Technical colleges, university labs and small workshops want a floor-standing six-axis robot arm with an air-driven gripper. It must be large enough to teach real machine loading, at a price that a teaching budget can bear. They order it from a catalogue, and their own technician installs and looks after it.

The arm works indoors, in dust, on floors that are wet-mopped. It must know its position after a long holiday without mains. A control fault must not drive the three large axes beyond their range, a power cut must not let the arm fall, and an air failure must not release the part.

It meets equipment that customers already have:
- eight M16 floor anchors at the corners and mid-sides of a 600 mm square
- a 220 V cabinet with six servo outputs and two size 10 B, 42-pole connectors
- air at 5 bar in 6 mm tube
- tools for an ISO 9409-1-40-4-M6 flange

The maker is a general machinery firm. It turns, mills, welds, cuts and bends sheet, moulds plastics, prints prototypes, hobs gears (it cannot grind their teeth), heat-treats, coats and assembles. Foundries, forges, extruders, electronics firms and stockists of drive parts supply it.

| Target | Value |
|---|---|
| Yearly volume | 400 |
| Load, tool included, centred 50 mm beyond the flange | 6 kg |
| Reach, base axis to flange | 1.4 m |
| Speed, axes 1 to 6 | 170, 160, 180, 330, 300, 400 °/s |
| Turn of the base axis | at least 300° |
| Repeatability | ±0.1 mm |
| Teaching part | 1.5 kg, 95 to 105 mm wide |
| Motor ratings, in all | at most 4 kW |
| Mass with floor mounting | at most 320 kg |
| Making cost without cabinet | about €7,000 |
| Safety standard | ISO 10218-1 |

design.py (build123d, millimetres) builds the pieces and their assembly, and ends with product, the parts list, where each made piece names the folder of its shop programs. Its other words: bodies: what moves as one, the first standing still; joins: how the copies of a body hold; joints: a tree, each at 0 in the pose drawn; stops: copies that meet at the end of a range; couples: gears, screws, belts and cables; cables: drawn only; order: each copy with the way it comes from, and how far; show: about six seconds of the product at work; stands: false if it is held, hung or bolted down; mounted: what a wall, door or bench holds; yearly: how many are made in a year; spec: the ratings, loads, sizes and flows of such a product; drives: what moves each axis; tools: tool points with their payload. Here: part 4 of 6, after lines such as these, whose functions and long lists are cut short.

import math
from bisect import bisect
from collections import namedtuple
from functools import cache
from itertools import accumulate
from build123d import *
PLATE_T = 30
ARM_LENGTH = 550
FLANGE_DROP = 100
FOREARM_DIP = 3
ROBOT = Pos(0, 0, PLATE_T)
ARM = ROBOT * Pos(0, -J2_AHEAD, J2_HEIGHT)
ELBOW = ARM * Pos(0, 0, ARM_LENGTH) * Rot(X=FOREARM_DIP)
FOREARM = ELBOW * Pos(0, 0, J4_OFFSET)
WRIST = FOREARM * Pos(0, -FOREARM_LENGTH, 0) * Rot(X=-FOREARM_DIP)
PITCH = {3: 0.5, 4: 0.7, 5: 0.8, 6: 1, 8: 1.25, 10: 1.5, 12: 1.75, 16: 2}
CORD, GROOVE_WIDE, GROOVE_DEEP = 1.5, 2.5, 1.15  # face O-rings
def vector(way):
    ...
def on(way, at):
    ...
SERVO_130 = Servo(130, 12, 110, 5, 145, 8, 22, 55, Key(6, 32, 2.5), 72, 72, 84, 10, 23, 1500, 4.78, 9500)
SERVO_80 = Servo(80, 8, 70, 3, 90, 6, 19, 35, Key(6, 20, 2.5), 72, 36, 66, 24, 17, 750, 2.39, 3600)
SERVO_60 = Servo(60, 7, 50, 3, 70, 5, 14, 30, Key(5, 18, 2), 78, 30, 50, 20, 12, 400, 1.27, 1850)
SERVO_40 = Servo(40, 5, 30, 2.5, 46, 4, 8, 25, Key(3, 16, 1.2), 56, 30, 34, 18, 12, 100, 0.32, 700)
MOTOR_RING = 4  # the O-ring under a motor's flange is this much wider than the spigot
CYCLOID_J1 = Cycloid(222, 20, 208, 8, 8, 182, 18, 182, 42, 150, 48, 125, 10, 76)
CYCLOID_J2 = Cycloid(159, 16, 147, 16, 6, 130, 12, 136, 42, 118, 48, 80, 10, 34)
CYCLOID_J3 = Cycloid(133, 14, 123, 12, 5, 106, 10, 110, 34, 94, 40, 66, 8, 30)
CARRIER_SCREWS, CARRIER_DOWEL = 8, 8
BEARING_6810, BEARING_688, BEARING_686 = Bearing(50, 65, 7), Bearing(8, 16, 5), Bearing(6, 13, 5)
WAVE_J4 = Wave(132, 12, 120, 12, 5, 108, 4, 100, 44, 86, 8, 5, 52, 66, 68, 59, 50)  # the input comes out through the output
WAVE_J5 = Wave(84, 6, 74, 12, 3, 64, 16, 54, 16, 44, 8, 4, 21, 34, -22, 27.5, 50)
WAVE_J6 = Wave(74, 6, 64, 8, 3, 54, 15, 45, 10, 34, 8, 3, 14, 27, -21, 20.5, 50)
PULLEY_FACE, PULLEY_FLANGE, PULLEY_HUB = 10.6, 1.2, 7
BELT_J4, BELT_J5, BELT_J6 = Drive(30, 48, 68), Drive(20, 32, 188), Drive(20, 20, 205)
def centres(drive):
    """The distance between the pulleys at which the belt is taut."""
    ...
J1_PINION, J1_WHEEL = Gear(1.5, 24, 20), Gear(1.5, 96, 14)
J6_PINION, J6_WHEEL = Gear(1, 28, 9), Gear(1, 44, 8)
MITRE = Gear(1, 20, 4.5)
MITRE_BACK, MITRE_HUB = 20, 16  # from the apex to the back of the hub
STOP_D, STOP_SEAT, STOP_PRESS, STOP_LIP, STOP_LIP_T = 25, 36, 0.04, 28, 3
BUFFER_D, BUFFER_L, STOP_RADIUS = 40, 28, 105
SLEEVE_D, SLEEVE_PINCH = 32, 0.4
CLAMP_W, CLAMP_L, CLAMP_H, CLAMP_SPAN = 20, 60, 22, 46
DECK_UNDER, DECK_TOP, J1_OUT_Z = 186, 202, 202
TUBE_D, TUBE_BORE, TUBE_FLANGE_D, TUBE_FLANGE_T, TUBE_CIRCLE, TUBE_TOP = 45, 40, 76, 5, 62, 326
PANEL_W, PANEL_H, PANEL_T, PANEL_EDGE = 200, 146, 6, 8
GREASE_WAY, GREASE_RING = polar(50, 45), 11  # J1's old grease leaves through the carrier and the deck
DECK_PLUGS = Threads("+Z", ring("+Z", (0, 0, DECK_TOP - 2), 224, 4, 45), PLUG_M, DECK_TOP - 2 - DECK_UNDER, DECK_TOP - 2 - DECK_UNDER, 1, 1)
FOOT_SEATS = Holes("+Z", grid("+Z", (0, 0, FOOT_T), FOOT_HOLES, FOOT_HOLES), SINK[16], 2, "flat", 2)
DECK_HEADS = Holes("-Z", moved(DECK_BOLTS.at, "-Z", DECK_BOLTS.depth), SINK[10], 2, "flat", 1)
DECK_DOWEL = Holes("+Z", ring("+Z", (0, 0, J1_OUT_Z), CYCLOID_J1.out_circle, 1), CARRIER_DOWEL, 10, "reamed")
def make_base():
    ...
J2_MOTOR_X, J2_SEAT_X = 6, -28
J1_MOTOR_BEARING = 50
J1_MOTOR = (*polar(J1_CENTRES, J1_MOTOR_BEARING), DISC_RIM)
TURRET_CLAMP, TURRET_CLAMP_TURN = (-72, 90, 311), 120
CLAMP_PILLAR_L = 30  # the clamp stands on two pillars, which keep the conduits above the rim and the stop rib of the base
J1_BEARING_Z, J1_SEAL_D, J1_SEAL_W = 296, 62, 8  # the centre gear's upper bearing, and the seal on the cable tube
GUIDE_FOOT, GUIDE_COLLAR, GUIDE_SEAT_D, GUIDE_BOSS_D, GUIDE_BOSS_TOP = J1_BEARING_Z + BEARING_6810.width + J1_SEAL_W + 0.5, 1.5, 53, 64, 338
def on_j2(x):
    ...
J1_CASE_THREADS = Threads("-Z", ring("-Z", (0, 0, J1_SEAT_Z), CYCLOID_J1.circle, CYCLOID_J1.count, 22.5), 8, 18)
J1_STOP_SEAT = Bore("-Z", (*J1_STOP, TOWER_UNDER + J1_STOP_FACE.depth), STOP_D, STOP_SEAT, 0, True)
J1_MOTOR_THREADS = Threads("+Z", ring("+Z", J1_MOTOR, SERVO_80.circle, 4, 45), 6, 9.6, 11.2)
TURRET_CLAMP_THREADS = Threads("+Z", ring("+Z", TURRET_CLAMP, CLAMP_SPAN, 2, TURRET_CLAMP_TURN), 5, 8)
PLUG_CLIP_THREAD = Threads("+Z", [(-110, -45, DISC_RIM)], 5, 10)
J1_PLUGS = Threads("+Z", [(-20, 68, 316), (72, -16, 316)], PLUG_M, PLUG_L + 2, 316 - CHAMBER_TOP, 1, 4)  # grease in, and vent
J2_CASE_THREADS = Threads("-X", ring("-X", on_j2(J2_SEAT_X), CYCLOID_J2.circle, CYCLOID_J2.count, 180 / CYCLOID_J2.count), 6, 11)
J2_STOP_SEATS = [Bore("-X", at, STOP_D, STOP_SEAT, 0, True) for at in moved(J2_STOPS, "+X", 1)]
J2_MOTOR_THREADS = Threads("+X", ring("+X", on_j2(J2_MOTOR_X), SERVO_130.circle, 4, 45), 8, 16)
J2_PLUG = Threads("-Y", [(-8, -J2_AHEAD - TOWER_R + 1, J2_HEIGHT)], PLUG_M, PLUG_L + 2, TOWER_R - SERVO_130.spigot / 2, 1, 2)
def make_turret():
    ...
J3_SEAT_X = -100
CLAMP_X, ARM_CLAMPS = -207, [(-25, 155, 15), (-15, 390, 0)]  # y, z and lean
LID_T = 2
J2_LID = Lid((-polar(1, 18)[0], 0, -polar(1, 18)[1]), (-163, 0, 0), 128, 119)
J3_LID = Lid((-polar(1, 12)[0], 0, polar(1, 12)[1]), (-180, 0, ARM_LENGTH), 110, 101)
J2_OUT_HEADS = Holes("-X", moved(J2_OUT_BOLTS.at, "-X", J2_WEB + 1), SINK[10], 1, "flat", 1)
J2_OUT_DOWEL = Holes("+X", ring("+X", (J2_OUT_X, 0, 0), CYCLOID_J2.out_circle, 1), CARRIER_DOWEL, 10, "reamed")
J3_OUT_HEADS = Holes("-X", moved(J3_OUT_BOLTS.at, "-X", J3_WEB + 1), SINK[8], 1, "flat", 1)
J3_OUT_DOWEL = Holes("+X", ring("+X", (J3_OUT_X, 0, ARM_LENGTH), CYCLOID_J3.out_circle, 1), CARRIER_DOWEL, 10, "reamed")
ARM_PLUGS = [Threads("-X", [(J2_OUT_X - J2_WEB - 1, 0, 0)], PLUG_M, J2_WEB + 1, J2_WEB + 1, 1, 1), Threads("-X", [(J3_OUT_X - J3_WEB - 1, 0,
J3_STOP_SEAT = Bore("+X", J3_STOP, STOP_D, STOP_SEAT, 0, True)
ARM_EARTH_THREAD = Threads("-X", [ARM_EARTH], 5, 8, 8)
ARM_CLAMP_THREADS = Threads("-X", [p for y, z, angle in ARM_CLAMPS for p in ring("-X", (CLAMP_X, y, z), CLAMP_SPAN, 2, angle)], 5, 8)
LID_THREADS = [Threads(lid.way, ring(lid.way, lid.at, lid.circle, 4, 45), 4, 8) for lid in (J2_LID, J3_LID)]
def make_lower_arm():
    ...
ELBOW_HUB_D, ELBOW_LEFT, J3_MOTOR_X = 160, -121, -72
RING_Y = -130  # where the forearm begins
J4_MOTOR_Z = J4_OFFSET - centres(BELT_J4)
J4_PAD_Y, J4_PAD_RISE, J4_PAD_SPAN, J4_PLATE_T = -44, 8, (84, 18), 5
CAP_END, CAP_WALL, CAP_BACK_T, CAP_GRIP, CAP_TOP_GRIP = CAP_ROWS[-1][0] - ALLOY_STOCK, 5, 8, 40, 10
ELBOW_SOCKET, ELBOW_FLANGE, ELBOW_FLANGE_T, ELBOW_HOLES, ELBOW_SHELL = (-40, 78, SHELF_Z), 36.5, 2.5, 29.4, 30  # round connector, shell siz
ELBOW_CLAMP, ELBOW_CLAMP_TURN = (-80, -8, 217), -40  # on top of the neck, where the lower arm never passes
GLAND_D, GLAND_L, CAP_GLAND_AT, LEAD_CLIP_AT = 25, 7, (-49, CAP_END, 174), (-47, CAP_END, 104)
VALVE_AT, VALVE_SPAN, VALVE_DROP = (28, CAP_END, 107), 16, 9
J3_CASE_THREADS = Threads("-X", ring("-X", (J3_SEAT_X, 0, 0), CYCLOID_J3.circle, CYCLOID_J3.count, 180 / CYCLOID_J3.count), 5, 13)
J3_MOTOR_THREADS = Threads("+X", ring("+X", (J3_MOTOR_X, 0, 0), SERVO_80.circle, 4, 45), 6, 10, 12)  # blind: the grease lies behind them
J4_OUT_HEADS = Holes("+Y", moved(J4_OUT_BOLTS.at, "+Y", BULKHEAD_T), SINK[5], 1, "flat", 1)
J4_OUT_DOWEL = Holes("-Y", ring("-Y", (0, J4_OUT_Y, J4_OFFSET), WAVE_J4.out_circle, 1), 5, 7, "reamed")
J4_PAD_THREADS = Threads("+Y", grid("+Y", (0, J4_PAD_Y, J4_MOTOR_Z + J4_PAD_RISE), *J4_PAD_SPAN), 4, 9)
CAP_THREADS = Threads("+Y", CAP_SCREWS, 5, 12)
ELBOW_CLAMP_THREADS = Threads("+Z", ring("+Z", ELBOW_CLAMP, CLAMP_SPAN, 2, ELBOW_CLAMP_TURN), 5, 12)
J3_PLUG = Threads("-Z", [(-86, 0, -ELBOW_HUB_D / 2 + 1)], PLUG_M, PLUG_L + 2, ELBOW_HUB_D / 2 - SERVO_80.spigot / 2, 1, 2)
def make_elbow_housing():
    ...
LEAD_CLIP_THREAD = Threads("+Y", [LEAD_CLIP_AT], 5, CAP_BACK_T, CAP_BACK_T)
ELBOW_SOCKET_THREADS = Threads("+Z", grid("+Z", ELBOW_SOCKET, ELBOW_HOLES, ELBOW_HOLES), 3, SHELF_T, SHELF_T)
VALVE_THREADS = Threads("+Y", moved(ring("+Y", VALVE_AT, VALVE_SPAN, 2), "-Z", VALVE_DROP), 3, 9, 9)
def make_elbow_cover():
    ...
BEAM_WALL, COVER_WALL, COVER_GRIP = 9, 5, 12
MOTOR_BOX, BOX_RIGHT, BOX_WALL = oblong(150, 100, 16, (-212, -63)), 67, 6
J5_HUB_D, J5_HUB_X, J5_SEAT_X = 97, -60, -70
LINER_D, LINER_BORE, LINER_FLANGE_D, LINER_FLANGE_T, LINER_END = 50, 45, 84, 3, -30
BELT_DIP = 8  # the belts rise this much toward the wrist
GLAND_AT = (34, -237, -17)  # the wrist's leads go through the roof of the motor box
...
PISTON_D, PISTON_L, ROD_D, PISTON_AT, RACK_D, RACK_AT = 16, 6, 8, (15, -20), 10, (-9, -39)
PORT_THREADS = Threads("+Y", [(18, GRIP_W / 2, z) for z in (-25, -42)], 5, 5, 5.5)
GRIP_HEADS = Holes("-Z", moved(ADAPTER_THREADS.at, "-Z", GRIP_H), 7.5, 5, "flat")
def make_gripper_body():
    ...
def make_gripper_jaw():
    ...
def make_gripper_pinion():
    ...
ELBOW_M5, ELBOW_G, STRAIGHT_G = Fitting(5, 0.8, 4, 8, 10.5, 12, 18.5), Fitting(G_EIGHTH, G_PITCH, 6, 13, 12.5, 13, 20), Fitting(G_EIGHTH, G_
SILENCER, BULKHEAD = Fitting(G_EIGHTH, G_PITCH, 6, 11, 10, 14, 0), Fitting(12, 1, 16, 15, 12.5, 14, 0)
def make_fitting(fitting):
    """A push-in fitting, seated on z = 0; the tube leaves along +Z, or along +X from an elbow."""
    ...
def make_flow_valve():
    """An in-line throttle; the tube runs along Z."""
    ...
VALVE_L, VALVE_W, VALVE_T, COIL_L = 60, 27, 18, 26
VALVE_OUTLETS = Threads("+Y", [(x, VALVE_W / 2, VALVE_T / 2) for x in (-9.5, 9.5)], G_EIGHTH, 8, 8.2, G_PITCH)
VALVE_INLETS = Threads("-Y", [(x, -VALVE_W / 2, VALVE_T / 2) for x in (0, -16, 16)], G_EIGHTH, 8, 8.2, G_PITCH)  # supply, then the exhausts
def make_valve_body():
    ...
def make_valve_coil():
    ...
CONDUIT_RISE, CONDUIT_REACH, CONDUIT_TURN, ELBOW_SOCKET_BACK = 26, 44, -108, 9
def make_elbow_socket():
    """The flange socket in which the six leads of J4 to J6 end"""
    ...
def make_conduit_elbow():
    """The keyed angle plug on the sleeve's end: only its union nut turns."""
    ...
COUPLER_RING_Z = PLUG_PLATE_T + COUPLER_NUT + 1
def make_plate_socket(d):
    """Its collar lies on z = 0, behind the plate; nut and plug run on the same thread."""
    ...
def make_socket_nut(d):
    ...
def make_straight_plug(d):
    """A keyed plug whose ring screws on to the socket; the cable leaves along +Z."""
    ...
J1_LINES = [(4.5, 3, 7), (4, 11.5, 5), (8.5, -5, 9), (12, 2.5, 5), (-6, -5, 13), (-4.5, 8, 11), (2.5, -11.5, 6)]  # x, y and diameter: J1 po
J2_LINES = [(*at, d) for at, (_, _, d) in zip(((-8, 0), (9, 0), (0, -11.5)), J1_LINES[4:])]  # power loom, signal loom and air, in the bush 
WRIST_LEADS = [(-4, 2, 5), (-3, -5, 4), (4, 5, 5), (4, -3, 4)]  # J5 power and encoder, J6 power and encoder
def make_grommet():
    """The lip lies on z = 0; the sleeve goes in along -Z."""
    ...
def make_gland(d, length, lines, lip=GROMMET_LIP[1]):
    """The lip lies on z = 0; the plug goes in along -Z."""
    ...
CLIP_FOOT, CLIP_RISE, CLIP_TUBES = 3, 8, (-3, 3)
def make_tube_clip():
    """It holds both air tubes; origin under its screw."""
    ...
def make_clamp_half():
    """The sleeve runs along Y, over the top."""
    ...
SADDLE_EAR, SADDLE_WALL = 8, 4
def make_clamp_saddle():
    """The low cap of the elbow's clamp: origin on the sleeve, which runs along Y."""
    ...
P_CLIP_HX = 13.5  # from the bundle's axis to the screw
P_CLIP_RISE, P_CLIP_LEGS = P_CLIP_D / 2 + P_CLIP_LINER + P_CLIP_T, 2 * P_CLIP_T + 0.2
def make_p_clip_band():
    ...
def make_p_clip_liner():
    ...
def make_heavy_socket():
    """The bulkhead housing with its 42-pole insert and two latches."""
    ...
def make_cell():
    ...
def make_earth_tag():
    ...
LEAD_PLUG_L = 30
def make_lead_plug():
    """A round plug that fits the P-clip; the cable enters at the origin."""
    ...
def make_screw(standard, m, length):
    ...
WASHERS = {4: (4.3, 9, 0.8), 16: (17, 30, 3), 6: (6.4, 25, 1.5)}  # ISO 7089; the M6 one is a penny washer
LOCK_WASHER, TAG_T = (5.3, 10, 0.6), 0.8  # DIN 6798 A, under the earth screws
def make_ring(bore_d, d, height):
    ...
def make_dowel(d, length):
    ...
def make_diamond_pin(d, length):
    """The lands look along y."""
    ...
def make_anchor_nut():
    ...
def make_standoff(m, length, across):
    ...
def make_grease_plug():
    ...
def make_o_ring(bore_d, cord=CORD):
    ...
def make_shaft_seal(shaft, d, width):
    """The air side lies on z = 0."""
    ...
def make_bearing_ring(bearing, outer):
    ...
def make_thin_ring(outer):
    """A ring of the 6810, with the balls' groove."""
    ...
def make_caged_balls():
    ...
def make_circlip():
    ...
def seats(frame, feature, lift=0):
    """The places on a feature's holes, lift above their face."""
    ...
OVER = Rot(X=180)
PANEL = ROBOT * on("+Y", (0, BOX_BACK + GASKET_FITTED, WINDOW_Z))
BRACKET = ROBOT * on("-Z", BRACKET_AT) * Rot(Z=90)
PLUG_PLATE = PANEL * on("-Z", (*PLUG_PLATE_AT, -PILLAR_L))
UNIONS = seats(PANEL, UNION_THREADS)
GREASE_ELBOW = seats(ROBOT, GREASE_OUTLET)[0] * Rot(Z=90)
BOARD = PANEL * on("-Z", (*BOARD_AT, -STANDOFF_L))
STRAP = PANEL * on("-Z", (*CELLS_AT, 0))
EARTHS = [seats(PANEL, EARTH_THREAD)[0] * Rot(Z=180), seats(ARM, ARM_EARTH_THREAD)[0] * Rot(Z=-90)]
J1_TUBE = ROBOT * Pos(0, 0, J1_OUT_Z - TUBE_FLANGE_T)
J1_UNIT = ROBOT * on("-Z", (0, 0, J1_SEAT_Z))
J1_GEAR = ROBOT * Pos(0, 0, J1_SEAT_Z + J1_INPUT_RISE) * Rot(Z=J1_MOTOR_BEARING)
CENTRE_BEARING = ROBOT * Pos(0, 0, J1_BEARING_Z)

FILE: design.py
J1_DRIVE = ROBOT * on("-Z", J1_MOTOR) * Rot(Z=180)
J1_ROTOR = ROBOT * Pos(J1_MOTOR) * Rot(Z=J1_MOTOR_BEARING + 180 + 180 / J1_PINION.teeth) * OVER
J2_UNIT = ROBOT * on("-X", on_j2(J2_SEAT_X))
J2_DRIVE = ROBOT * on("-X", on_j2(J2_MOTOR_X)) * Rot(Z=-90)
J3_UNIT = ELBOW * on("-X", (J3_SEAT_X, 0, 0))
J3_OUT = ARM * on("-X", (J3_SEAT_X, 0, ARM_LENGTH))
J3_DRIVE = ELBOW * on("-X", (J3_MOTOR_X, 0, 0))
J4_UNIT = FOREARM * on("+Y", (0, RING_Y, 0))
J4_INPUT = J4_UNIT * Rot(Z=90)
J4_WHEEL = J4_INPUT * Pos(0, 0, WAVE_J4.hub_end)
J4_BELT = J4_WHEEL * Pos(0, 0, J4_TEETH_Z + PULLEY_FACE / 2) * OVER
J4_PLATE = ELBOW * on("-Y", (0, J4_PAD_Y + J4_PLATE_T, J4_MOTOR_Z))
J4_DRIVE = J4_PLATE * Rot(Z=180)
J4_ROTOR = J4_DRIVE * Rot(Z=motor_turn(BELT_J4) + 90)
J4_MOTOR_WHEEL = J4_BELT * Pos(centres(BELT_J4), 0) * Rot(Z=motor_turn(BELT_J4))
J5_UNIT = FOREARM * on("+X", on_j5(J5_SEAT_X))
J5_OUT = WRIST * on("+X", (J5_SEAT_X, 0, 0))
J5_INPUT = FOREARM * on_belts(0, J5_SEAT_X).location * OVER
J5_WHEEL = J5_INPUT * Pos(0, 0, WAVE_J5.hub_end) * OVER
J5_BELT = J5_WHEEL * Pos(0, 0, J5_TEETH_Z + PULLEY_FACE / 2)
J5_DRIVE, J6_DRIVE = (FOREARM * motor.location for motor in WRIST_MOTORS)
J5_ROTOR = J5_DRIVE * Rot(Z=motor_turn(BELT_J5))
J5_MOTOR_WHEEL = J5_BELT * Pos(centres(BELT_J5), 0) * Rot(Z=motor_turn(BELT_J5))
CROSS_TURN, DROP_TURN = 90 + FOREARM_DIP - BELT_DIP, 180 / MITRE.teeth  # a tooth of the one mitre gear points down into a gap of the other
CROSS_SHAFT = FOREARM * on_belts(0, 0).location * Rot(Z=CROSS_TURN)
J6_BELT = FOREARM * on_belts(0, J6_BELT_X).location
J6_ROTOR = J6_DRIVE * Rot(Z=motor_turn(BELT_J6, CROSS_TURN))
J6_MOTOR_WHEEL = J6_BELT * Pos(centres(BELT_J6), 0) * Rot(Z=motor_turn(BELT_J6, CROSS_TURN)) * OVER
CROSS_WHEEL = CROSS_SHAFT * Pos(0, 0, -J6_BELT_X)
DROP_SHAFT = WRIST * Pos(DROP_X, 0, 0) * Rot(Z=DROP_TURN)
MITRES = [CROSS_SHAFT * Pos(0, 0, -DROP_X), DROP_SHAFT * OVER]
BEARINGS_688 = [*(CROSS_SHAFT * Pos(0, 0, z) for z in CROSS_BEARINGS), DROP_SHAFT * Pos(0, 0, DROP_BEARING_Z - BEARING_688.width)]
FOOT_BEARING = DROP_SHAFT * Pos(0, 0, CASE_UNDER - BEARING_686.width)
J6_UNIT = WRIST * on("-Z", (0, 0, J6_SEAT_Z))
J6_WHEEL_AT = WRIST * Pos(0, 0, J6_HUB_Z) * Rot(Z=180 + (180 - DROP_TURN * J6_PINION.teeth) / J6_WHEEL.teeth)
CAP = WRIST * on("+X", (CHEEK_RIGHT, 0, 0))
TOOL = WRIST * Pos(0, 0, -FLANGE_DROP)
JAWS = [TOOL, TOOL * Rot(Z=180)]
VALVE = ELBOW * on("+Y", VALVE_AT) * Rot(Z=180)
CONDUIT = ELBOW * Pos(ELBOW_SOCKET) * Pos(0, 0, ELBOW_FLANGE_T + 0.5) * Rot(Z=CONDUIT_TURN)
NECK_CLAMP = ELBOW * Pos(ELBOW_CLAMP) * Rot(Z=ELBOW_CLAMP_TURN)
LEAD_CLIP = seats(ELBOW, LEAD_CLIP_THREAD)[0] * Pos(-P_CLIP_HX, 0, 0)
GUARD_AT = FOREARM * on("+Y", (0, 0, 0))
GUIDE_TOP = ROBOT * Pos(0, 0, GUIDE_FOOT + GUIDE_L)
BOX_GLAND, CAP_GLAND = FOREARM * Pos(GLAND_AT), ELBOW * on("+Y", CAP_GLAND_AT)
PADS = [jaw * on("-X", (JAW_X + JAW_T + FINGER_PLATE - FINGER_T, 0, FINGER_TIP + 0.5 + PAD_H / 2)) for jaw in JAWS]
KEYS = [frame * on(seat.way, seat.at) * Pos(0, 0, -seat.depth) for frame, seat in ((CROSS_SHAFT, CROSS_KEYSEATS[0]), (CROSS_SHAFT, CROSS_KEYSEATS[1]), (DROP_SHAFT, DROP_KEYSEAT))]
CLAMPS = [ROBOT * Pos(TURRET_CLAMP) * Pos(0, 0, CLAMP_PILLAR_L) * Rot(Z=TURRET_CLAMP_TURN), *(ARM * on("-X", (CLAMP_X, y, z)) * Rot(Z=angle) for y, z, angle in ARM_CLAMPS), BRACKET * on("-X", BASE_CLAMP) * Rot(Z=90)]
BUSH = BRACKET * on("-Y", (-CLAMP_H, -CLAMP_W / 2, CLAMP_DROP))
BUSH_TURN = -78  # the lines reach the bush without twist
J2_BUSHES = [CLAMPS[0] * on("+Y", (0, CLAMP_W / 2, CLAMP_H)), CLAMPS[1] * on("-Y", (0, -CLAMP_W / 2, CLAMP_H)) * Rot(Z=90)]
GRIP_ELBOWS = seats(TOOL, PORT_THREADS)
FLOW_VALVES = [place * on("+X", (44, 0, ELBOW_M5.height)) * Rot(Z=90) for place in GRIP_ELBOWS]
VALVE_SUPPLY = seats(VALVE, VALVE_INLETS)[0] * Rot(Z=90)
PLUG_CLIP = seats(ROBOT, PLUG_CLIP_THREAD)[0] * Rot(Z=180) * Pos(-P_CLIP_HX, 0, 0)
LEAD_PLUG = PLUG_CLIP * on("+Y", (0, -LEAD_PLUG_L / 2, P_CLIP_RISE))

# Each motor: its size, the frames of its case and of its rotor, the body that carries it, and where the leads of its two plugs point.
Motor = namedtuple("Motor", "servo drive rotor on turns")
MOTORS = {"J1": Motor(SERVO_80, J1_DRIVE, J1_ROTOR, "turret", (-45, -90)), "J2": Motor(SERVO_130, J2_DRIVE, J2_DRIVE, "turret", (0, 180)), "J3": Motor(SERVO_80, J3_DRIVE, J3_DRIVE, "elbow", (135, 150)),
          "J4": Motor(SERVO_60, J4_DRIVE, J4_ROTOR, "elbow", (110, 150)), "J5": Motor(SERVO_40, J5_DRIVE, J5_ROTOR, "forearm", (110, 85)), "J6": Motor(SERVO_40, J6_DRIVE, J6_ROTOR, "forearm", (140, 160))}
PLUGS = {axis: [motor.drive * socket * Rot(Z=turn) for socket, turn in zip(servo_sockets(motor.servo), motor.turns)] for axis, motor in MOTORS.items()}
STOPS = {axis: [frame * on(seat.way, seat.at) for seat in found] for axis, frame, found in (("J1", ROBOT, [J1_STOP_SEAT]), ("J2", ROBOT, J2_STOP_SEATS), ("J3", ARM, [J3_STOP_SEAT]))}
SQUEEZED = CORD / 2 - GROOVE_DEEP
RINGS = {"J1 case O-ring": (CYCLOID_J1.spigot + 2, CORD, J1_UNIT * Pos(0, 0, -SQUEEZED)), "J2 case O-ring": (CYCLOID_J2.spigot + 2, CORD, J2_UNIT * Pos(0, 0, -SQUEEZED)), "J3 case O-ring": (CYCLOID_J3.spigot + 2, CORD, J3_UNIT * Pos(0, 0, -SQUEEZED)),
         "J1 carrier O-ring": (TUBE_D - 1, TUBE_CORD, J1_UNIT * Pos(0, 0, TUBE_RING_Z)),
         "J2 carrier O-ring": (CYCLOID_J2.hub + 12, CORD, J2_UNIT * Pos(0, 0, CYCLOID_J2.out_l + SQUEEZED)), "J3 carrier O-ring": (CYCLOID_J3.hub + 12, CORD, J3_OUT * Pos(0, 0, CYCLOID_J3.out_l + SQUEEZED)),
         "J1 outlet O-ring": (GREASE_RING, CORD, ROBOT * Pos(*GREASE_WAY, J1_OUT_Z + SQUEEZED)),
         **{f"{axis} motor O-ring": (MOTORS[axis].servo.spigot + MOTOR_RING, CORD, MOTORS[axis].drive * Pos(0, 0, -SQUEEZED)) for axis in ("J1", "J2", "J3")}}
THIN, THICK = WASHERS[4][2], WASHERS[16][2]
NOSE_PINS = seats(WRIST, CASE_DOWELS, -5.5)

# Screws and pins: standard, size, length, the body that they ride on, and their places.
# Cap screws are class 12.9. Screws in reducers, gears and pulleys get threadlocker; covers, lids and the wrist's greased joint faces get liquid gasket
Fastener = namedtuple("Fastener", "standard m length body places")
CAP_SCREW, BUTTON_SCREW, SUNK_SCREW, SET_SCREW, DOWEL, DIAMOND_PIN = "ISO4762", "ISO7380", "ISO10642", "ISO4026", "ISO2338", "diamond locating pin"

FASTENERS = {name: Fastener(*row) for name, row in {
    "Anchor stud": ("ROD", 16, 65, "base", seats(Pos(), ANCHOR_HOLES, 65 - PLATE_T)),  # the part in the concrete is left out
    "Foot dowel": (DOWEL, 10, 20, "base", seats(Pos(), PLATE_DOWELS, -11)),
    "Foot bolt": (CAP_SCREW, 16, 45, "base", seats(ROBOT, FOOT_SEATS, THICK - FOOT_SEATS.depth)),
    "Panel screw": (BUTTON_SCREW, 5, 16, "base", seats(PANEL, PANEL_HOLES)),
    "Bracket screw": (CAP_SCREW, 5, 10, "base", seats(BRACKET, BRACKET_HOLES)),
    "Base clamp screw": (CAP_SCREW, 5, 50, "base", seats(BRACKET, BASE_CLAMP_THREADS, 2 * CLAMP_H)),
    "Plug plate screw": (CAP_SCREW, 5, 12, "base", seats(PLUG_PLATE, PLUG_PLATE_HOLES)),
    "Socket screw": (CAP_SCREW, 4, 10, "base", seats(PANEL, SOCKET_THREADS, SOCKET_FLANGE[2])),
    "Board screw": (BUTTON_SCREW, 3, 6, "base", seats(PANEL, STANDOFF_THREADS, STANDOFF_L + BOARD_T)),
    "Strap screw": (BUTTON_SCREW, 3, 6, "base", seats(PANEL, STRAP_THREADS, STRAP_T)),
    "Earth screw": (BUTTON_SCREW, 5, 8, "base", seats(PANEL, EARTH_THREAD, TAG_T + LOCK_WASHER[2])),
    "Arm earth screw": (BUTTON_SCREW, 5, 8, "lower arm", seats(ARM, ARM_EARTH_THREAD, TAG_T + LOCK_WASHER[2])),
    "Tube screw": (SUNK_SCREW, 5, 12, "base", seats(J1_TUBE, TUBE_HOLES)),
    "J1 dowel": (DIAMOND_PIN, CARRIER_DOWEL, 20, "base", seats(ROBOT, DECK_DOWEL, -9.5)),
    "J1 carrier screw": (CAP_SCREW, 10, 30, "base", seats(ROBOT, DECK_HEADS, -DECK_HEADS.depth)),
    "J1 case screw": (CAP_SCREW, 8, 35, "turret", seats(ROBOT, J1_CASE_THREADS, CYCLOID_J1.flange)),
    "Centre gear screw": (CAP_SCREW, 5, 16, "J1 input", seats(J1_GEAR, CENTRE_GEAR_HOLES)),
    "Pinion screw": (BUTTON_SCREW, 6, 16, "J1 rotor", [J1_ROTOR * Pos(0, 0, PINION_END + WASHERS[6][2])]),
    "J1 motor screw": (CAP_SCREW, 6, 16, "turret", seats(ROBOT, J1_MOTOR_THREADS, SERVO_80.flange)),
    "J2 case screw": (CAP_SCREW, 6, 25, "turret", seats(ROBOT, J2_CASE_THREADS, CYCLOID_J2.flange)),
    "J2 motor screw": (CAP_SCREW, 8, 25, "turret", seats(ROBOT, J2_MOTOR_THREADS, SERVO_130.flange)),
    "J2 input screw": (CAP_SCREW, 8, 35, "J2 rotor", [J2_UNIT * Pos(0, 0, input_end(CYCLOID_J2))]),
    "J2 dowel": (DIAMOND_PIN, CARRIER_DOWEL, 20, "lower arm", seats(ARM, J2_OUT_DOWEL, -9.5)),
    "J2 carrier screw": (CAP_SCREW, 10, 35, "lower arm", seats(ARM, J2_OUT_HEADS, -J2_OUT_HEADS.depth)),
    "Shoulder lid screw": (BUTTON_SCREW, 4, 8, "lower arm", seats(ARM, LID_THREADS[0], LID_T)),
    "Elbow lid screw": (BUTTON_SCREW, 4, 8, "lower arm", seats(ARM, LID_THREADS[1], LID_T)),
    "Turret clamp screw": (CAP_SCREW, 5, 50, "turret", seats(ROBOT, TURRET_CLAMP_THREADS, CLAMP_PILLAR_L + 2 * CLAMP_H)),
    "Plug clip screw": (BUTTON_SCREW, 5, 10, "turret", seats(ROBOT, PLUG_CLIP_THREAD, P_CLIP_LEGS)),
    "Arm clamp screw": (CAP_SCREW, 5, 50, "lower arm", seats(ARM, ARM_CLAMP_THREADS, 2 * CLAMP_H)),
    "J3 dowel": (DIAMOND_PIN, CARRIER_DOWEL, 20, "lower arm", seats(ARM, J3_OUT_DOWEL, -9.5)),
    "J3 carrier screw": (CAP_SCREW, 8, 25, "lower arm", seats(ARM, J3_OUT_HEADS, -J3_OUT_HEADS.depth)),
    "J3 case screw": (CAP_SCREW, 5, 25, "elbow", seats(ELBOW, J3_CASE_THREADS, CYCLOID_J3.flange)),
    "J3 motor screw": (CAP_SCREW, 6, 16, "elbow", seats(ELBOW, J3_MOTOR_THREADS, SERVO_80.flange)),
    "J3 input screw": (CAP_SCREW, 6, 35, "J3 rotor", [J3_UNIT * Pos(0, 0, input_end(CYCLOID_J3))]),
    "J4 output screw": (CAP_SCREW, 5, 20, "elbow", seats(ELBOW, J4_OUT_HEADS, -J4_OUT_HEADS.depth)),
    "J4 dowel": (DIAMOND_PIN, 5, 12, "elbow", seats(ELBOW, J4_OUT_DOWEL, -6.5)),
    "J4 case screw": (CAP_SCREW, 5, 20, "forearm", seats(FOREARM, J4_CASE_THREADS, WAVE_J4.flange)),
    "J4 pulley screw": (CAP_SCREW, 3, 20, "J4 input", seats(J4_WHEEL, J4_PULLEY_HOLES)),
    "J4 motor screw": (CAP_SCREW, 5, 12, "elbow", seats(J4_DRIVE, motor_threads(SERVO_60), SERVO_60.flange)),
    "J4 set screw": (SET_SCREW, 5, 6, "J4 rotor", [J4_MOTOR_WHEEL * on("+X", (SERVO_60.shaft / 2 + SERVO_60.key.proud + 6, 0, pulley_screw(SERVO_60).at[0][2]))]),
    "J4 plate screw": (CAP_SCREW, 4, 12, "elbow", seats(ELBOW, J4_PAD_THREADS, J4_PLATE_T + THIN)),
    "Elbow cover screw": (CAP_SCREW, 5, 50, "elbow", seats(ELBOW, CAP_THREADS, CAP_GRIP)[1:]),
    "Elbow cover top screw": (CAP_SCREW, 5, 20, "elbow", seats(ELBOW, CAP_THREADS, CAP_TOP_GRIP)[:1]),
    "Elbow clamp screw": (CAP_SCREW, 5, 40, "elbow", seats(ELBOW, ELBOW_CLAMP_THREADS, CLAMP_H + SADDLE_EAR)),
    "Lead clip screw": (BUTTON_SCREW, 5, 10, "elbow", seats(ELBOW, LEAD_CLIP_THREAD, P_CLIP_LEGS)),
    "Elbow socket screw": (CAP_SCREW, 3, 10, "elbow", seats(ELBOW, ELBOW_SOCKET_THREADS, ELBOW_FLANGE_T)),
    "Valve screw": (CAP_SCREW, 3, 25, "elbow", seats(ELBOW, VALVE_THREADS, VALVE_T)),
    "J5 case screw": (CAP_SCREW, 3, 12, "forearm", seats(FOREARM, J5_CASE_THREADS, WAVE_J5.flange)),
    "J5 pulley screw": (CAP_SCREW, 3, 10, "J5 input", seats(J5_WHEEL, J5_PULLEY_HOLES)),
    **{f"{axis} motor screw": (CAP_SCREW, 4, 10, "forearm", seats(MOTORS[axis].drive, motor_threads(SERVO_40), SERVO_40.flange)) for axis in ("J5", "J6")},
    **{f"{axis} set screw": (SET_SCREW, 4, 6, f"{axis} rotor", [wheel * on("+X", (SERVO_40.shaft / 2 + SERVO_40.key.proud + 6, 0, pulley_screw(SERVO_40).at[0][2]))]) for axis, wheel in (("J5", J5_MOTOR_WHEEL), ("J6", J6_MOTOR_WHEEL))},
    "Wrist plate screw": (CAP_SCREW, 4, 12, "forearm", seats(FOREARM, PLATE_THREADS, WRIST_PLATE_T + THIN)),
    "Forearm cover screw": (CAP_SCREW, 4, 20, "forearm", seats(FOREARM, COVER_THREADS, COVER_GRIP)),
    "Forearm cover dowel": (DOWEL, 5, 12, "forearm", seats(FOREARM, BEAM_DOWELS, -5.5)),
    "Tube clip screw": (BUTTON_SCREW, 4, 10, "forearm", [seats(FOREARM, thread, CLIP_FOOT)[0] for thread in CLIP_THREADS]),
    "Motor box lid screw": (BUTTON_SCREW, 4, 8, "forearm", seats(FOREARM, BOX_LID_THREADS, LID_T)),
    "Cross pulley set screw": (SET_SCREW, 4, 8, "cross shaft", [CROSS_WHEEL * on("+X", (4 + 8, 0, 0))]),
    "Cross mitre set screw": (SET_SCREW, 4, 4, "cross shaft", seats(MITRES[0], MITRE_THREAD)),
    "Drop mitre set screw": (SET_SCREW, 4, 4, "drop shaft", seats(MITRES[1], MITRE_THREAD)),
    "J5 dowel": (DIAMOND_PIN, 4, 12, "wrist", [seats(WRIST, J5_OUT_DOWEL, -4.5)[0] * Rot(Z=90)]),
    "J5 output screw": (CAP_SCREW, 4, 16, "wrist", seats(WRIST, J5_OUT_HEADS, -J5_OUT_HEADS.depth)),
    "Wrist cap screw": (CAP_SCREW, 3, 10, "wrist", seats(CAP, WRIST_CAP_HOLES)),
    "J6 housing dowel": (DOWEL, 4, 10, "wrist", NOSE_PINS[:1]),
    "J6 housing diamond pin": (DIAMOND_PIN, 4, 10, "wrist", [NOSE_PINS[1] * Rot(Z=90)]),
    "J6 housing screw": (CAP_SCREW, 4, 16, "wrist", seats(WRIST, NOSE_HOLES)),
    "J6 case screw": (CAP_SCREW, 3, 12, "wrist", seats(WRIST, J6_CASE_THREADS, WAVE_J6.flange)),
    "J6 gear screw": (CAP_SCREW, 3, 10, "J6 input", seats(J6_WHEEL_AT, J6_GEAR_HOLES)),
    "Tool flange screw": (CAP_SCREW, 3, 10, "flange", seats(TOOL, TOOL_HOLES)),
    "Tool dowel": (DOWEL, TOOL_PIN, 12, "flange", seats(TOOL, TOOL_DOWEL, -5.5)),
    "J6 dowel": (DIAMOND_PIN, 3, 10, "flange", [seats(TOOL, J6_OUT_DOWEL, 6 - TOOL_T)[0] * OVER]),
    "Adapter screw": (SUNK_SCREW, 6, 16, "flange", seats(TOOL, ADAPTER_HOLES)),
    "Gripper screw": (CAP_SCREW, 4, 45, "flange", seats(TOOL, GRIP_HEADS, -GRIP_HEADS.depth)),
    **{f"{side.title()} finger screw": (BUTTON_SCREW, 5, 12, f"{side} jaw", seats(jaw, FINGER_HOLES)) for side, jaw in zip(("right", "left"), JAWS)},
}.items()}
GREASE_PLUGS = [*seats(ROBOT, J1_PLUGS), *seats(ROBOT, J2_PLUG), *(seats(ARM, plug, -1)[0] for plug in ARM_PLUGS), *seats(ELBOW, J3_PLUG), *(seats(WRIST, plug)[0] for plug in WRIST_PLUGS)]


def places(name):
    return FASTENERS[name].places


def fastener(name):
    standard, m, length, *_ = FASTENERS[name]
    pins = {DOWEL: make_dowel, DIAMOND_PIN: make_diamond_pin}
    return pins[standard](m, length) if standard in pins else make_screw(standard, m, length)


def main_bearings(frame, unit):
    return [frame * Pos(0, 0, z) for z in main_bearing_heights(unit)]


def on_plug_plate(name, lift=0):
    return [PLUG_PLATE * Pos(*at, lift) for at in COUPLERS[name].at]


if __name__ == "__main__":
    assembly = Compound(children=[
        Pos() * make_floor_plate(),  # Floor plate-1
        *[place * fastener("Anchor stud") for place in places("Anchor stud")],  # Anchor stud
        *[place * make_ring(*WASHERS[16]) for place in seats(Pos(), ANCHOR_HOLES)],  # Anchor washer
        *[place * make_anchor_nut() for place in seats(Pos(), ANCHOR_HOLES, THICK)],  # Anchor nut
        ROBOT * make_base(),  # Base-1
        *[place * make_grease_plug() for place in seats(ROBOT, DECK_PLUGS)],  # Deck plug
        GREASE_ELBOW * make_fitting(ELBOW_G),  # Grease elbow-1
        RINGS["J1 outlet O-ring"][2] * make_o_ring(*RINGS["J1 outlet O-ring"][:2]),  # J1 outlet O-ring-1
        PANEL * OVER * make_panel_gasket(),  # Panel gasket-1
        *[place * make_ring(*WASHERS[16]) for place in seats(ROBOT, FOOT_SEATS, -FOOT_SEATS.depth)],  # Foot washer
        *[place * fastener("Foot bolt") for place in places("Foot bolt")],  # Foot bolt
        *[place * fastener("Foot dowel") for place in places("Foot dowel")],  # Foot dowel
        PANEL * make_connector_panel(),  # Connector panel-1
        PANEL * Pos(*SOCKETS_AT[0], PANEL_T) * make_heavy_socket(),  # Power socket-1
        PANEL * Pos(*SOCKETS_AT[1], PANEL_T) * make_heavy_socket(),  # Signal socket-1
        UNIONS[0] * make_fitting(BULKHEAD),  # Air inlet-1
        UNIONS[1] * make_fitting(BULKHEAD),  # Grease outlet-1
        *[place * make_standoff(5, PILLAR_L, 8) for place in seats(PANEL, PILLAR_THREADS)],  # Plate pillar
        PLUG_PLATE * make_plug_plate(),  # Plug plate-1
        *[place * fastener("Plug plate screw") for place in places("Plug plate screw")],  # Plug plate screw
        *[place * make_plate_socket(COUPLERS["Power loom"].d) for place in on_plug_plate("Power loom")],  # Power loom socket
        *[place * make_socket_nut(COUPLERS["Power loom"].d) for place in on_plug_plate("Power loom", PLUG_PLATE_T)],  # Power loom nut
        *[place * make_straight_plug(COUPLERS["Power loom"].d) for place in on_plug_plate("Power loom", COUPLER_RING_Z)],  # Power loom plug
        *[place * make_plate_socket(COUPLERS["Signal loom"].d) for place in on_plug_plate("Signal loom")],  # Signal loom socket
        *[place * make_socket_nut(COUPLERS["Signal loom"].d) for place in on_plug_plate("Signal loom", PLUG_PLATE_T)],  # Signal loom nut
        *[place * make_straight_plug(COUPLERS["Signal loom"].d) for place in on_plug_plate("Signal loom", COUPLER_RING_Z)],  # Signal loom plug
        *[place * make_plate_socket(COUPLERS["Power line"].d) for place in on_plug_plate("Power line")],  # Power line socket
        *[place * make_socket_nut(COUPLERS["Power line"].d) for place in on_plug_plate("Power line", PLUG_PLATE_T)],  # Power line nut
        *[place * make_straight_plug(COUPLERS["Power line"].d) for place in on_plug_plate("Power line", COUPLER_RING_Z)],  # Power line plug
        *[place * make_plate_socket(COUPLERS["Encoder line"].d) for place in on_plug_plate("Encoder line")],  # Encoder line socket
        *[place * make_socket_nut(COUPLERS["Encoder line"].d) for place in on_plug_plate("Encoder line", PLUG_PLATE_T)],  # Encoder line nut
        *[place * make_straight_plug(COUPLERS["Encoder line"].d) for place in on_plug_plate("Encoder line", COUPLER_RING_Z)],  # Encoder line plug
        BRACKET * make_harness_bracket(),  # Harness bracket-1
        BUSH * Rot(Z=BUSH_TURN) * make_gland(SLEEVE_D - SLEEVE_PINCH, CLAMP_W, J1_LINES, 0),  # Clamp bush-1
        *[place * fastener("Bracket screw") for place in places("Bracket screw")],  # Bracket screw
        *[place * fastener("Base clamp screw") for place in places("Base clamp screw")],  # Base clamp screw
        *[place * make_earth_tag() for place in EARTHS],  # Earth tag
        *[place * Pos(0, 0, TAG_T) * make_ring(*LOCK_WASHER) for place in EARTHS],  # Earth washer
        *[place * fastener("Arm earth screw") for place in places("Arm earth screw")],  # Arm earth screw
        *[place * make_standoff(3, STANDOFF_L, 5.5) for place in seats(PANEL, STANDOFF_THREADS)],  # Standoff
        BOARD * make_battery_board(),  # Battery board-1
        *[place * make_cell() for place in [STRAP * on("+X", (0.2 - STRAP_END, i * CELL_D / 2, CELL_D / 2)) for i in (1, -1)]],  # Encoder cell
        STRAP * make_battery_strap(),  # Battery strap-1
        *[place * fastener("Panel screw") for place in places("Panel screw")],  # Panel screw
        *[place * fastener("Socket screw") for place in places("Socket screw")],  # Socket screw
        *[place * fastener("Earth screw") for place in places("Earth screw")],  # Earth screw
        *[place * fastener("Board screw") for place in places("Board screw")],  # Board screw
        *[place * fastener("Strap screw") for place in places("Strap screw")],  # Strap screw
        J1_TUBE * make_j1_cable_tube(),  # J1 cable tube-1
        *[place * fastener("Tube screw") for place in places("Tube screw")],  # Tube screw
        ROBOT * on("-Z", (0, 0, DECK_UNDER - 1)) * make_grommet(),  # Grommet-1
        J1_UNIT * make_cycloid_case(CYCLOID_J1),  # J1 reducer case-1
        *[place * make_main_bearing(main_bearing(CYCLOID_J1)) for place in main_bearings(J1_UNIT, CYCLOID_J1)],  # J1 main bearing
        J1_UNIT * make_cycloid_carrier(CYCLOID_J1),  # J1 reducer carrier-1
        RINGS["J1 case O-ring"][2] * make_o_ring(*RINGS["J1 case O-ring"][:2]),  # J1 case O-ring-1
        RINGS["J1 carrier O-ring"][2] * make_o_ring(*RINGS["J1 carrier O-ring"][:2]),  # J1 carrier O-ring-1
        RINGS["J1 motor O-ring"][2] * make_o_ring(*RINGS["J1 motor O-ring"][:2]),  # J1 motor O-ring-1
        *[place * fastener("J1 case screw") for place in places("J1 case screw")],  # J1 case screw
        *[place * fastener("J1 carrier screw") for place in places("J1 carrier screw")],  # J1 carrier screw
        *[place * fastener("J1 dowel") for place in places("J1 dowel")],  # J1 dowel
        *[place * make_stop_pin() for place in sum(STOPS.values(), [])],  # Stop pin
        *[place * make_ring(STOP_D, BUFFER_D, BUFFER_L) for place in STOPS["J1"]],  # J1 stop buffer
        J1_UNIT * Rot(Z=-J1_MOTOR_BEARING) * make_j1_input_shaft(),  # J1 input shaft-1
        J1_GEAR * make_j1_centre_gear(),  # J1 centre gear-1
        CENTRE_BEARING * make_thin_ring(True),  # Bearing 6810 outer ring-1
        CENTRE_BEARING * make_caged_balls(),  # Bearing 6810 balls-1
        CENTRE_BEARING * make_thin_ring(False),  # Bearing 6810 inner ring-1
        *[place * fastener("Centre gear screw") for place in places("Centre gear screw")],  # Centre gear screw
        ROBOT * make_turret(),  # Turret-1

        ROBOT * on("-Z", (0, 0, GUIDE_FOOT)) * make_shaft_seal(TUBE_D, J1_SEAL_D, J1_SEAL_W),  # J1 tube seal-1
        ROBOT * Pos(0, 0, GUIDE_FOOT) * make_j1_cable_guide(),  # J1 cable guide-1
        GUIDE_TOP * make_gland(TUBE_BORE, 15, J1_LINES),  # J1 gland-1
        J1_DRIVE * make_servo_stator(SERVO_80),  # J1 motor stator-1
        J1_DRIVE * make_servo_brake(SERVO_80),  # J1 motor brake-1
        J1_DRIVE * make_servo_encoder(SERVO_80),  # J1 motor encoder-1
        J1_ROTOR * make_servo_rotor(SERVO_80),  # J1 motor rotor-1
        *[place * make_motor_plug(SERVO_80.socket) for place in PLUGS["J1"]],  # J1 motor plug
        *[place * fastener("J1 motor screw") for place in places("J1 motor screw")],  # J1 motor screw
        J1_ROTOR * make_j1_pinion(),  # J1 pinion-1
        J1_ROTOR * Pos(0, 0, PINION_END) * make_ring(*WASHERS[6]),  # Pinion washer-1
        *[place * fastener("Pinion screw") for place in places("Pinion screw")],  # Pinion screw
        J2_UNIT * make_cycloid_case(CYCLOID_J2),  # J2 reducer case-1
        *[place * make_main_bearing(main_bearing(CYCLOID_J2)) for place in main_bearings(J2_UNIT, CYCLOID_J2)],  # J2 main bearing
        J2_UNIT * make_cycloid_carrier(CYCLOID_J2),  # J2 reducer carrier-1
        RINGS["J2 case O-ring"][2] * make_o_ring(*RINGS["J2 case O-ring"][:2]),  # J2 case O-ring-1
        RINGS["J2 carrier O-ring"][2] * make_o_ring(*RINGS["J2 carrier O-ring"][:2]),  # J2 carrier O-ring-1
        RINGS["J2 motor O-ring"][2] * make_o_ring(*RINGS["J2 motor O-ring"][:2]),  # J2 motor O-ring-1
        *[place * fastener("J2 case screw") for place in places("J2 case screw")],  # J2 case screw
        *[place * fastener("J2 carrier screw") for place in places("J2 carrier screw")],  # J2 carrier screw
        *[place * fastener("J2 dowel") for place in places("J2 dowel")],  # J2 dowel
        *[place * make_ring(STOP_D, BUFFER_D, BUFFER_L) for place in STOPS["J2"]],  # J2 stop buffer
        J2_UNIT * Rot(Z=-90) * make_input_gear(CYCLOID_J2, SERVO_130, J2_MOTOR_X - J2_SEAT_X),  # J2 input gear-1
        *[place * fastener("J2 input screw") for place in places("J2 input screw")],  # J2 input screw
        J2_DRIVE * make_servo_stator(SERVO_130),  # J2 motor stator-1
        J2_DRIVE * make_servo_brake(SERVO_130),  # J2 motor brake-1
        J2_DRIVE * make_servo_encoder(SERVO_130),  # J2 motor encoder-1
        J2_DRIVE * make_servo_rotor(SERVO_130),  # J2 motor rotor-1
        *[place * make_motor_plug(SERVO_130.socket) for place in PLUGS["J2"]],  # J2 motor plug
        *[place * fastener("J2 motor screw") for place in places("J2 motor screw")],  # J2 motor screw
        ARM * make_lower_arm(),  # Lower arm-1
        ARM * on(J2_LID.way, J2_LID.at) * make_shoulder_lid(),  # Shoulder lid-1
        ARM * on(J3_LID.way, J3_LID.at) * make_elbow_lid(),  # Elbow lid-1
        *[place * fastener("Shoulder lid screw") for place in places("Shoulder lid screw")],  # Shoulder lid screw
        *[place * fastener("Elbow lid screw") for place in places("Elbow lid screw")],  # Elbow lid screw
        *[place * make_grease_plug() for place in GREASE_PLUGS],  # Grease plug
        *[place * make_standoff(5, CLAMP_PILLAR_L, 8) for place in seats(ROBOT, TURRET_CLAMP_THREADS)],  # Clamp pillar
        *[place * make_clamp_half() for place in CLAMPS + [clamp * Pos(0, 0, 2 * CLAMP_H) * OVER for clamp in CLAMPS]],  # Sleeve clamp half
        *[place * make_gland(SLEEVE_D - SLEEVE_PINCH, CLAMP_W, J2_LINES, 0) for place in J2_BUSHES],  # J2 bush
        *[place * fastener("Turret clamp screw") for place in places("Turret clamp screw")],  # Turret clamp screw
        *[place * fastener("Arm clamp screw") for place in places("Arm clamp screw")],  # Arm clamp screw
        J3_UNIT * make_cycloid_case(CYCLOID_J3),  # J3 reducer case-1
        *[place * make_main_bearing(main_bearing(CYCLOID_J3)) for place in main_bearings(J3_UNIT, CYCLOID_J3)],  # J3 main bearing
        J3_OUT * make_cycloid_carrier(CYCLOID_J3),  # J3 reducer carrier-1
        RINGS["J3 case O-ring"][2] * make_o_ring(*RINGS["J3 case O-ring"][:2]),  # J3 case O-ring-1
        RINGS["J3 carrier O-ring"][2] * make_o_ring(*RINGS["J3 carrier O-ring"][:2]),  # J3 carrier O-ring-1
        RINGS["J3 motor O-ring"][2] * make_o_ring(*RINGS["J3 motor O-ring"][:2]),  # J3 motor O-ring-1
        *[place * fastener("J3 case screw") for place in places("J3 case screw")],  # J3 case screw
        *[place * fastener("J3 carrier screw") for place in places("J3 carrier screw")],  # J3 carrier screw
        *[place * fastener("J3 dowel") for place in places("J3 dowel")],  # J3 dowel
        *[place * make_ring(STOP_D, BUFFER_D, BUFFER_L) for place in STOPS["J3"]],  # J3 stop buffer
        J3_UNIT * make_input_gear(CYCLOID_J3, SERVO_80, J3_MOTOR_X - J3_SEAT_X),  # J3 input gear-1
        *[place * fastener("J3 input screw") for place in places("J3 input screw")],  # J3 input screw
        J3_DRIVE * make_servo_stator(SERVO_80),  # J3 motor stator-1
        J3_DRIVE * make_servo_brake(SERVO_80),  # J3 motor brake-1
        J3_DRIVE * make_servo_encoder(SERVO_80),  # J3 motor encoder-1
        J3_DRIVE * make_servo_rotor(SERVO_80),  # J3 motor rotor-1
        *[place * make_motor_plug(SERVO_80.socket) for place in PLUGS["J3"]],  # J3 motor plug
        *[place * fastener("J3 motor screw") for place in places("J3 motor screw")],  # J3 motor screw
        ELBOW * make_elbow_housing(),  # Elbow housing-1
        J4_UNIT * make_wave_case(WAVE_J4),  # J4 circular spline-1
        J4_UNIT * Pos(0, 0, roller_height(WAVE_J4)) * make_main_bearing(roller_bearing(WAVE_J4)),  # J4 crossed-roller bearing-1
        J4_UNIT * make_wave_output(WAVE_J4),  # J4 flexspline-1
        J4_INPUT * make_wave_input(WAVE_J4),  # J4 wave generator-1
        *[place * fastener("J4 case screw") for place in places("J4 case screw")],  # J4 case screw
        *[place * fastener("J4 output screw") for place in places("J4 output screw")],  # J4 output screw
        *[place * fastener("J4 dowel") for place in places("J4 dowel")],  # J4 dowel
        J4_UNIT * make_j4_liner(),  # J4 liner-1
        J4_WHEEL * make_j4_pulley(),  # J4 pulley-1
        *[place * fastener("J4 pulley screw") for place in places("J4 pulley screw")],  # J4 pulley screw
        J4_BELT * make_belt(BELT_J4),  # J4 belt-1
        J4_MOTOR_WHEEL * make_motor_pulley(BELT_J4.motor_teeth, SERVO_60),  # J4 motor pulley-1
        *[place * fastener("J4 set screw") for place in places("J4 set screw")],  # J4 set screw
        J4_DRIVE * make_servo_stator(SERVO_60),  # J4 motor stator-1
        J4_DRIVE * make_servo_brake(SERVO_60),  # J4 motor brake-1
        J4_DRIVE * make_servo_encoder(SERVO_60),  # J4 motor encoder-1
        J4_ROTOR * make_servo_rotor(SERVO_60),  # J4 motor rotor-1
        *[place * make_motor_plug(SERVO_60.socket) for place in PLUGS["J4"]],  # J4 motor plug
        *[place * fastener("J4 motor screw") for place in places("J4 motor screw")],  # J4 motor screw
        J4_PLATE * make_j4_motor_plate(),  # J4 motor plate-1
        *[place * make_ring(*WASHERS[4]) for place in seats(ELBOW, J4_PAD_THREADS, J4_PLATE_T)],  # J4 plate washer
        *[place * fastener("J4 plate screw") for place in places("J4 plate screw")],  # J4 plate screw
        ELBOW * make_elbow_cover(),  # Elbow cover-1
        GUARD_AT * make_j4_guard_tube(),  # J4 guard tube-1
        GUARD_AT * Pos(0, 0, GUARD_FRONT) * make_shaft_seal(LINER_D, J4_SEAL_D, J4_SEAL_W),  # J4 liner seal-1
        *[place * fastener("Elbow cover screw") for place in places("Elbow cover screw")],  # Elbow cover screw
        *[place * fastener("Elbow cover top screw") for place in places("Elbow cover top screw")],  # Elbow cover top screw
        NECK_CLAMP * make_clamp_half(),  # Elbow clamp foot-1
        NECK_CLAMP * Pos(0, 0, CLAMP_H) * make_clamp_saddle(),  # Elbow clamp saddle-1
        *[place * fastener("Elbow clamp screw") for place in places("Elbow clamp screw")],  # Elbow clamp screw
        *[place * make_p_clip_band() for place in (LEAD_CLIP, PLUG_CLIP)],  # Lead clip band
        *[place * make_p_clip_liner() for place in (LEAD_CLIP, PLUG_CLIP)],  # Lead clip liner
        *[place * fastener("Lead clip screw") for place in places("Lead clip screw")],  # Lead clip screw
        CONDUIT * make_conduit_elbow(),  # Conduit elbow-1
        ELBOW * Pos(ELBOW_SOCKET) * make_elbow_socket(),  # Elbow socket-1
        *[place * fastener("Elbow socket screw") for place in places("Elbow socket screw")],  # Elbow socket screw
        VALVE * make_valve_body(),  # Valve body-1
        VALVE * make_valve_coil(),  # Valve coil-1
        *[place * fastener("Valve screw") for place in places("Valve screw")],  # Valve screw
        *[place * make_fitting(STRAIGHT_G) for place in seats(VALVE, VALVE_OUTLETS)],  # Valve outlet
        VALVE_SUPPLY * make_fitting(ELBOW_G),  # Valve inlet-1
        *[place * make_fitting(SILENCER) for place in seats(VALVE, VALVE_INLETS)[1:]],  # Silencer
        FOREARM * make_forearm(),  # Forearm-1
        FOREARM * make_forearm_cover(),  # Forearm cover-1
        *[place * fastener("Forearm cover screw") for place in places("Forearm cover screw")],  # Forearm cover screw
        *[place * fastener("Forearm cover dowel") for place in places("Forearm cover dowel")],  # Forearm cover dowel
        *[place * make_gland(GLAND_D, GLAND_L, WRIST_LEADS) for place in (BOX_GLAND, CAP_GLAND)],  # Gland insert
        *[FOREARM * Pos(at) * make_tube_clip() for at in TUBE_CLIPS],  # Tube clip
        *[place * fastener("Tube clip screw") for place in places("Tube clip screw")],  # Tube clip screw
        FOREARM * on("+X", (BOX_RIGHT, 0, 0)) * make_motor_box_lid(),  # Motor box lid-1
        *[place * fastener("Motor box lid screw") for place in places("Motor box lid screw")],  # Motor box lid screw
        J5_DRIVE * make_servo_stator(SERVO_40),  # J5 motor stator-1
        J5_DRIVE * make_servo_brake(SERVO_40),  # J5 motor brake-1
        J5_DRIVE * make_servo_encoder(SERVO_40),  # J5 motor encoder-1
        J5_ROTOR * make_servo_rotor(SERVO_40),  # J5 motor rotor-1
        *[place * make_motor_plug(SERVO_40.socket) for place in PLUGS["J5"]],  # J5 motor plug
        *[place * fastener("J5 motor screw") for place in places("J5 motor screw")],  # J5 motor screw
        J6_DRIVE * make_servo_stator(SERVO_40),  # J6 motor stator-1
        J6_DRIVE * make_servo_brake(SERVO_40),  # J6 motor brake-1
        J6_DRIVE * make_servo_encoder(SERVO_40),  # J6 motor encoder-1
        J6_ROTOR * make_servo_rotor(SERVO_40),  # J6 motor rotor-1
        *[place * make_motor_plug(SERVO_40.socket) for place in PLUGS["J6"]],  # J6 motor plug
        *[place * fastener("J6 motor screw") for place in places("J6 motor screw")],  # J6 motor screw
        *[place * make_wrist_motor_plate() for place in (J5_DRIVE, J6_DRIVE)],  # Wrist motor plate
        *[place * make_ring(*WASHERS[4]) for place in seats(FOREARM, PLATE_THREADS, WRIST_PLATE_T)],  # Wrist plate washer
        *[place * fastener("Wrist plate screw") for place in places("Wrist plate screw")],  # Wrist plate screw
        *[place * make_motor_pulley(BELT_J5.motor_teeth, SERVO_40) for place in (J5_MOTOR_WHEEL, J6_MOTOR_WHEEL)],  # Wrist motor pulley
        *[place * fastener("J5 set screw") for place in places("J5 set screw")],  # J5 set screw
        *[place * fastener("J6 set screw") for place in places("J6 set screw")],  # J6 set screw
        J5_BELT * make_belt(BELT_J5),  # J5 belt-1
        J6_BELT * make_belt(BELT_J6, CROSS_TURN),  # J6 belt-1
        J5_UNIT * make_wave_case(WAVE_J5),  # J5 circular spline-1
        J5_UNIT * Pos(0, 0, roller_height(WAVE_J5)) * make_main_bearing(roller_bearing(WAVE_J5)),  # J5 crossed-roller bearing-1
        J5_OUT * make_wave_output(WAVE_J5),  # J5 flexspline-1
        J5_INPUT * make_wave_input(WAVE_J5),  # J5 wave generator-1
        *[place * fastener("J5 case screw") for place in places("J5 case screw")],  # J5 case screw
        *[place * fastener("J5 output screw") for place in places("J5 output screw")],  # J5 output screw
        *[place * fastener("J5 dowel") for place in places("J5 dowel")],  # J5 dowel
        J5_WHEEL * make_j5_pulley(),  # J5 pulley-1
        J5_WHEEL * Pos(0, 0, J5_PULLEY_TOP) * make_j5_pulley_flange(),  # J5 pulley flange-1
        *[place * fastener("J5 pulley screw") for place in places("J5 pulley screw")],  # J5 pulley screw
        WRIST * on("-X", (0, 0, 0)) * make_quill(),  # Quill-1
        CROSS_SHAFT * make_cross_shaft(),  # Cross shaft-1
        CROSS_SHAFT * Pos(0, 0, QUILL_END) * make_circlip(),  # Circlip-1
        CROSS_WHEEL * make_motor_pulley(BELT_J6.teeth, SERVO_40, False),  # Cross pulley-1
        *[place * fastener("Cross pulley set screw") for place in places("Cross pulley set screw")],  # Cross pulley set screw
        *[place * make_mitre_gear() for place in MITRES],  # Mitre gear
        *[place * make_shaft_key() for place in KEYS],  # Shaft key
        *[place * fastener("Cross mitre set screw") for place in places("Cross mitre set screw")],  # Cross mitre set screw
        *[place * fastener("Drop mitre set screw") for place in places("Drop mitre set screw")],  # Drop mitre set screw
        DROP_SHAFT * Pos(0, 0, DROP_BEARING_Z) * make_ring(8.1, 10, -MITRE_BACK - DROP_BEARING_Z),  # Mitre spacer-1
        *[place * make_bearing_ring(BEARING_688, True) for place in BEARINGS_688],  # Bearing 688 outer ring
        *[place * make_bearing_ring(BEARING_688, False) for place in BEARINGS_688],  # Bearing 688 inner ring
        FOOT_BEARING * make_bearing_ring(BEARING_686, True),  # Bearing 686 outer ring-1
        FOOT_BEARING * make_bearing_ring(BEARING_686, False),  # Bearing 686 inner ring-1
        FOOT_BEARING * OVER * make_ring(*WAVE_WASHER),  # Wave washer-1
        DROP_SHAFT * make_drop_shaft(),  # Drop shaft-1
        WRIST * make_wrist_body(),  # Wrist body-1
        CAP * make_wrist_cap(),  # Wrist cap-1
        *[place * fastener("Wrist cap screw") for place in places("Wrist cap screw")],  # Wrist cap screw
        WRIST * on("-Z", (0, 0, GEAR_ROOF + STEM_SEAL_SEAT.depth)) * make_shaft_seal(STEM_D, STEM_SEAL_D, STEM_SEAL_W),  # Stem seal-1
        WRIST * make_j6_housing(),  # J6 housing-1
        *[place * fastener("J6 housing screw") for place in places("J6 housing screw")],  # J6 housing screw
        *[place * fastener("J6 housing dowel") for place in places("J6 housing dowel")],  # J6 housing dowel
        *[place * fastener("J6 housing diamond pin") for place in places("J6 housing diamond pin")],  # J6 housing diamond pin
        J6_UNIT * make_wave_case(WAVE_J6),  # J6 circular spline-1
        J6_UNIT * Pos(0, 0, roller_height(WAVE_J6)) * make_main_bearing(roller_bearing(WAVE_J6)),  # J6 crossed-roller bearing-1
        J6_UNIT * make_wave_output(WAVE_J6),  # J6 flexspline-1
        J6_WHEEL_AT * OVER * Pos(0, 0, -WAVE_J6.hub_end) * make_wave_input(WAVE_J6),  # J6 wave generator-1
        *[place * fastener("J6 case screw") for place in places("J6 case screw")],  # J6 case screw
        J6_WHEEL_AT * make_j6_gear(),  # J6 gear-1
        *[place * fastener("J6 gear screw") for place in places("J6 gear screw")],  # J6 gear screw
        TOOL * make_tool_flange(),  # Tool flange-1
        *[place * fastener("Tool flange screw") for place in places("Tool flange screw")],  # Tool flange screw
        *[place * fastener("Tool dowel") for place in places("Tool dowel")],  # Tool dowel
        *[place * fastener("J6 dowel") for place in places("J6 dowel")],  # J6 dowel
        TOOL * make_gripper_adapter(),  # Gripper adapter-1
        *[place * fastener("Adapter screw") for place in places("Adapter screw")],  # Adapter screw
        TOOL * make_gripper_body(),  # Gripper body-1
        *[place * fastener("Gripper screw") for place in places("Gripper screw")],  # Gripper screw
        TOOL * Pos(0, 0, RACK_AT[1]) * make_gripper_pinion(),  # Gripper pinion-1
        *[place * make_gripper_jaw() for place in JAWS],  # Gripper jaw
        *[place * make_finger() for place in JAWS],  # Finger
        *[place * make_finger_pad() for place in PADS],  # Finger pad
        *[place * fastener("Right finger screw") for place in places("Right finger screw")],  # Right finger screw
        *[place * fastener("Left finger screw") for place in places("Left finger screw")],  # Left finger screw
        *[place * make_fitting(ELBOW_M5) for place in GRIP_ELBOWS],  # Gripper elbow
        *[place * make_flow_valve() for place in FLOW_VALVES],  # Flow valve
        LEAD_PLUG * make_lead_plug(),  # Lead plug-1
        *[place * fastener("Plug clip screw") for place in places("Plug clip screw")],  # Plug clip screw
    ])


# ---------------------------------------------------------------- the product
ORANGE, CREAM = "#e8601c paint", "#d8d2c0 paint"
IRON, ALLOY, BAR, GEAR_STEEL, SHEET, RUBBER = "ductile iron", "aluminium A356", "aluminium 6061-T6", "case-hardening steel 16MnCr5", "steel DC01", "rubber NBR"
CYCLOIDS, WAVES = {"J1": CYCLOID_J1, "J2": CYCLOID_J2, "J3": CYCLOID_J3}, {"J4": WAVE_J4, "J5": WAVE_J5, "J6": WAVE_J6}
REDUCERS = {"J1": ("hollow cycloidal reducer 50C, 32.54 to 1, 490 N m", 14600), "J2": ("cycloidal reducer 42N, 121 to 1, 412 N m", 6300), "J3": ("cycloidal reducer 25N, 121 to 1, 245 N m", 3800),
            "J4": ("strain wave reducer, large-bore unit, size 32, 50 to 1, 76 N m, bore 52", 2900), "J5": ("strain wave reducer, short hollow unit, size 17, 50 to 1, 16 N m, bore 21", 750), "J6": ("strain wave reducer, short hollow unit, size 14, 50 to 1, 5.4 N m, bore 14", 480)}
PLUG_AMPS = {12: 8, 17: 14, 23: 28}
P_CLIP = "P-clip 12 mm, band 12 wide, rubber-lined steel, M5"
GRIPPER, SOLENOID = "wide parallel gripper: twin air cylinder with rack and pinion, bore 16, stroke 30, 6 bar", "pneumatic solenoid valve 5/2, G1/8, 24 V DC 3 W"


def xyz(point):
    return [round(v, 3) for v in Vector(point)]


def threads_of(*features, male=False):
    return [{"male": male, "d": f.m, "pitch": f.pitch or PITCH[f.m], "from": xyz(p), "to": xyz(Vector(p) - vector(f.way) * f.depth)} for f in features for p in f.at]
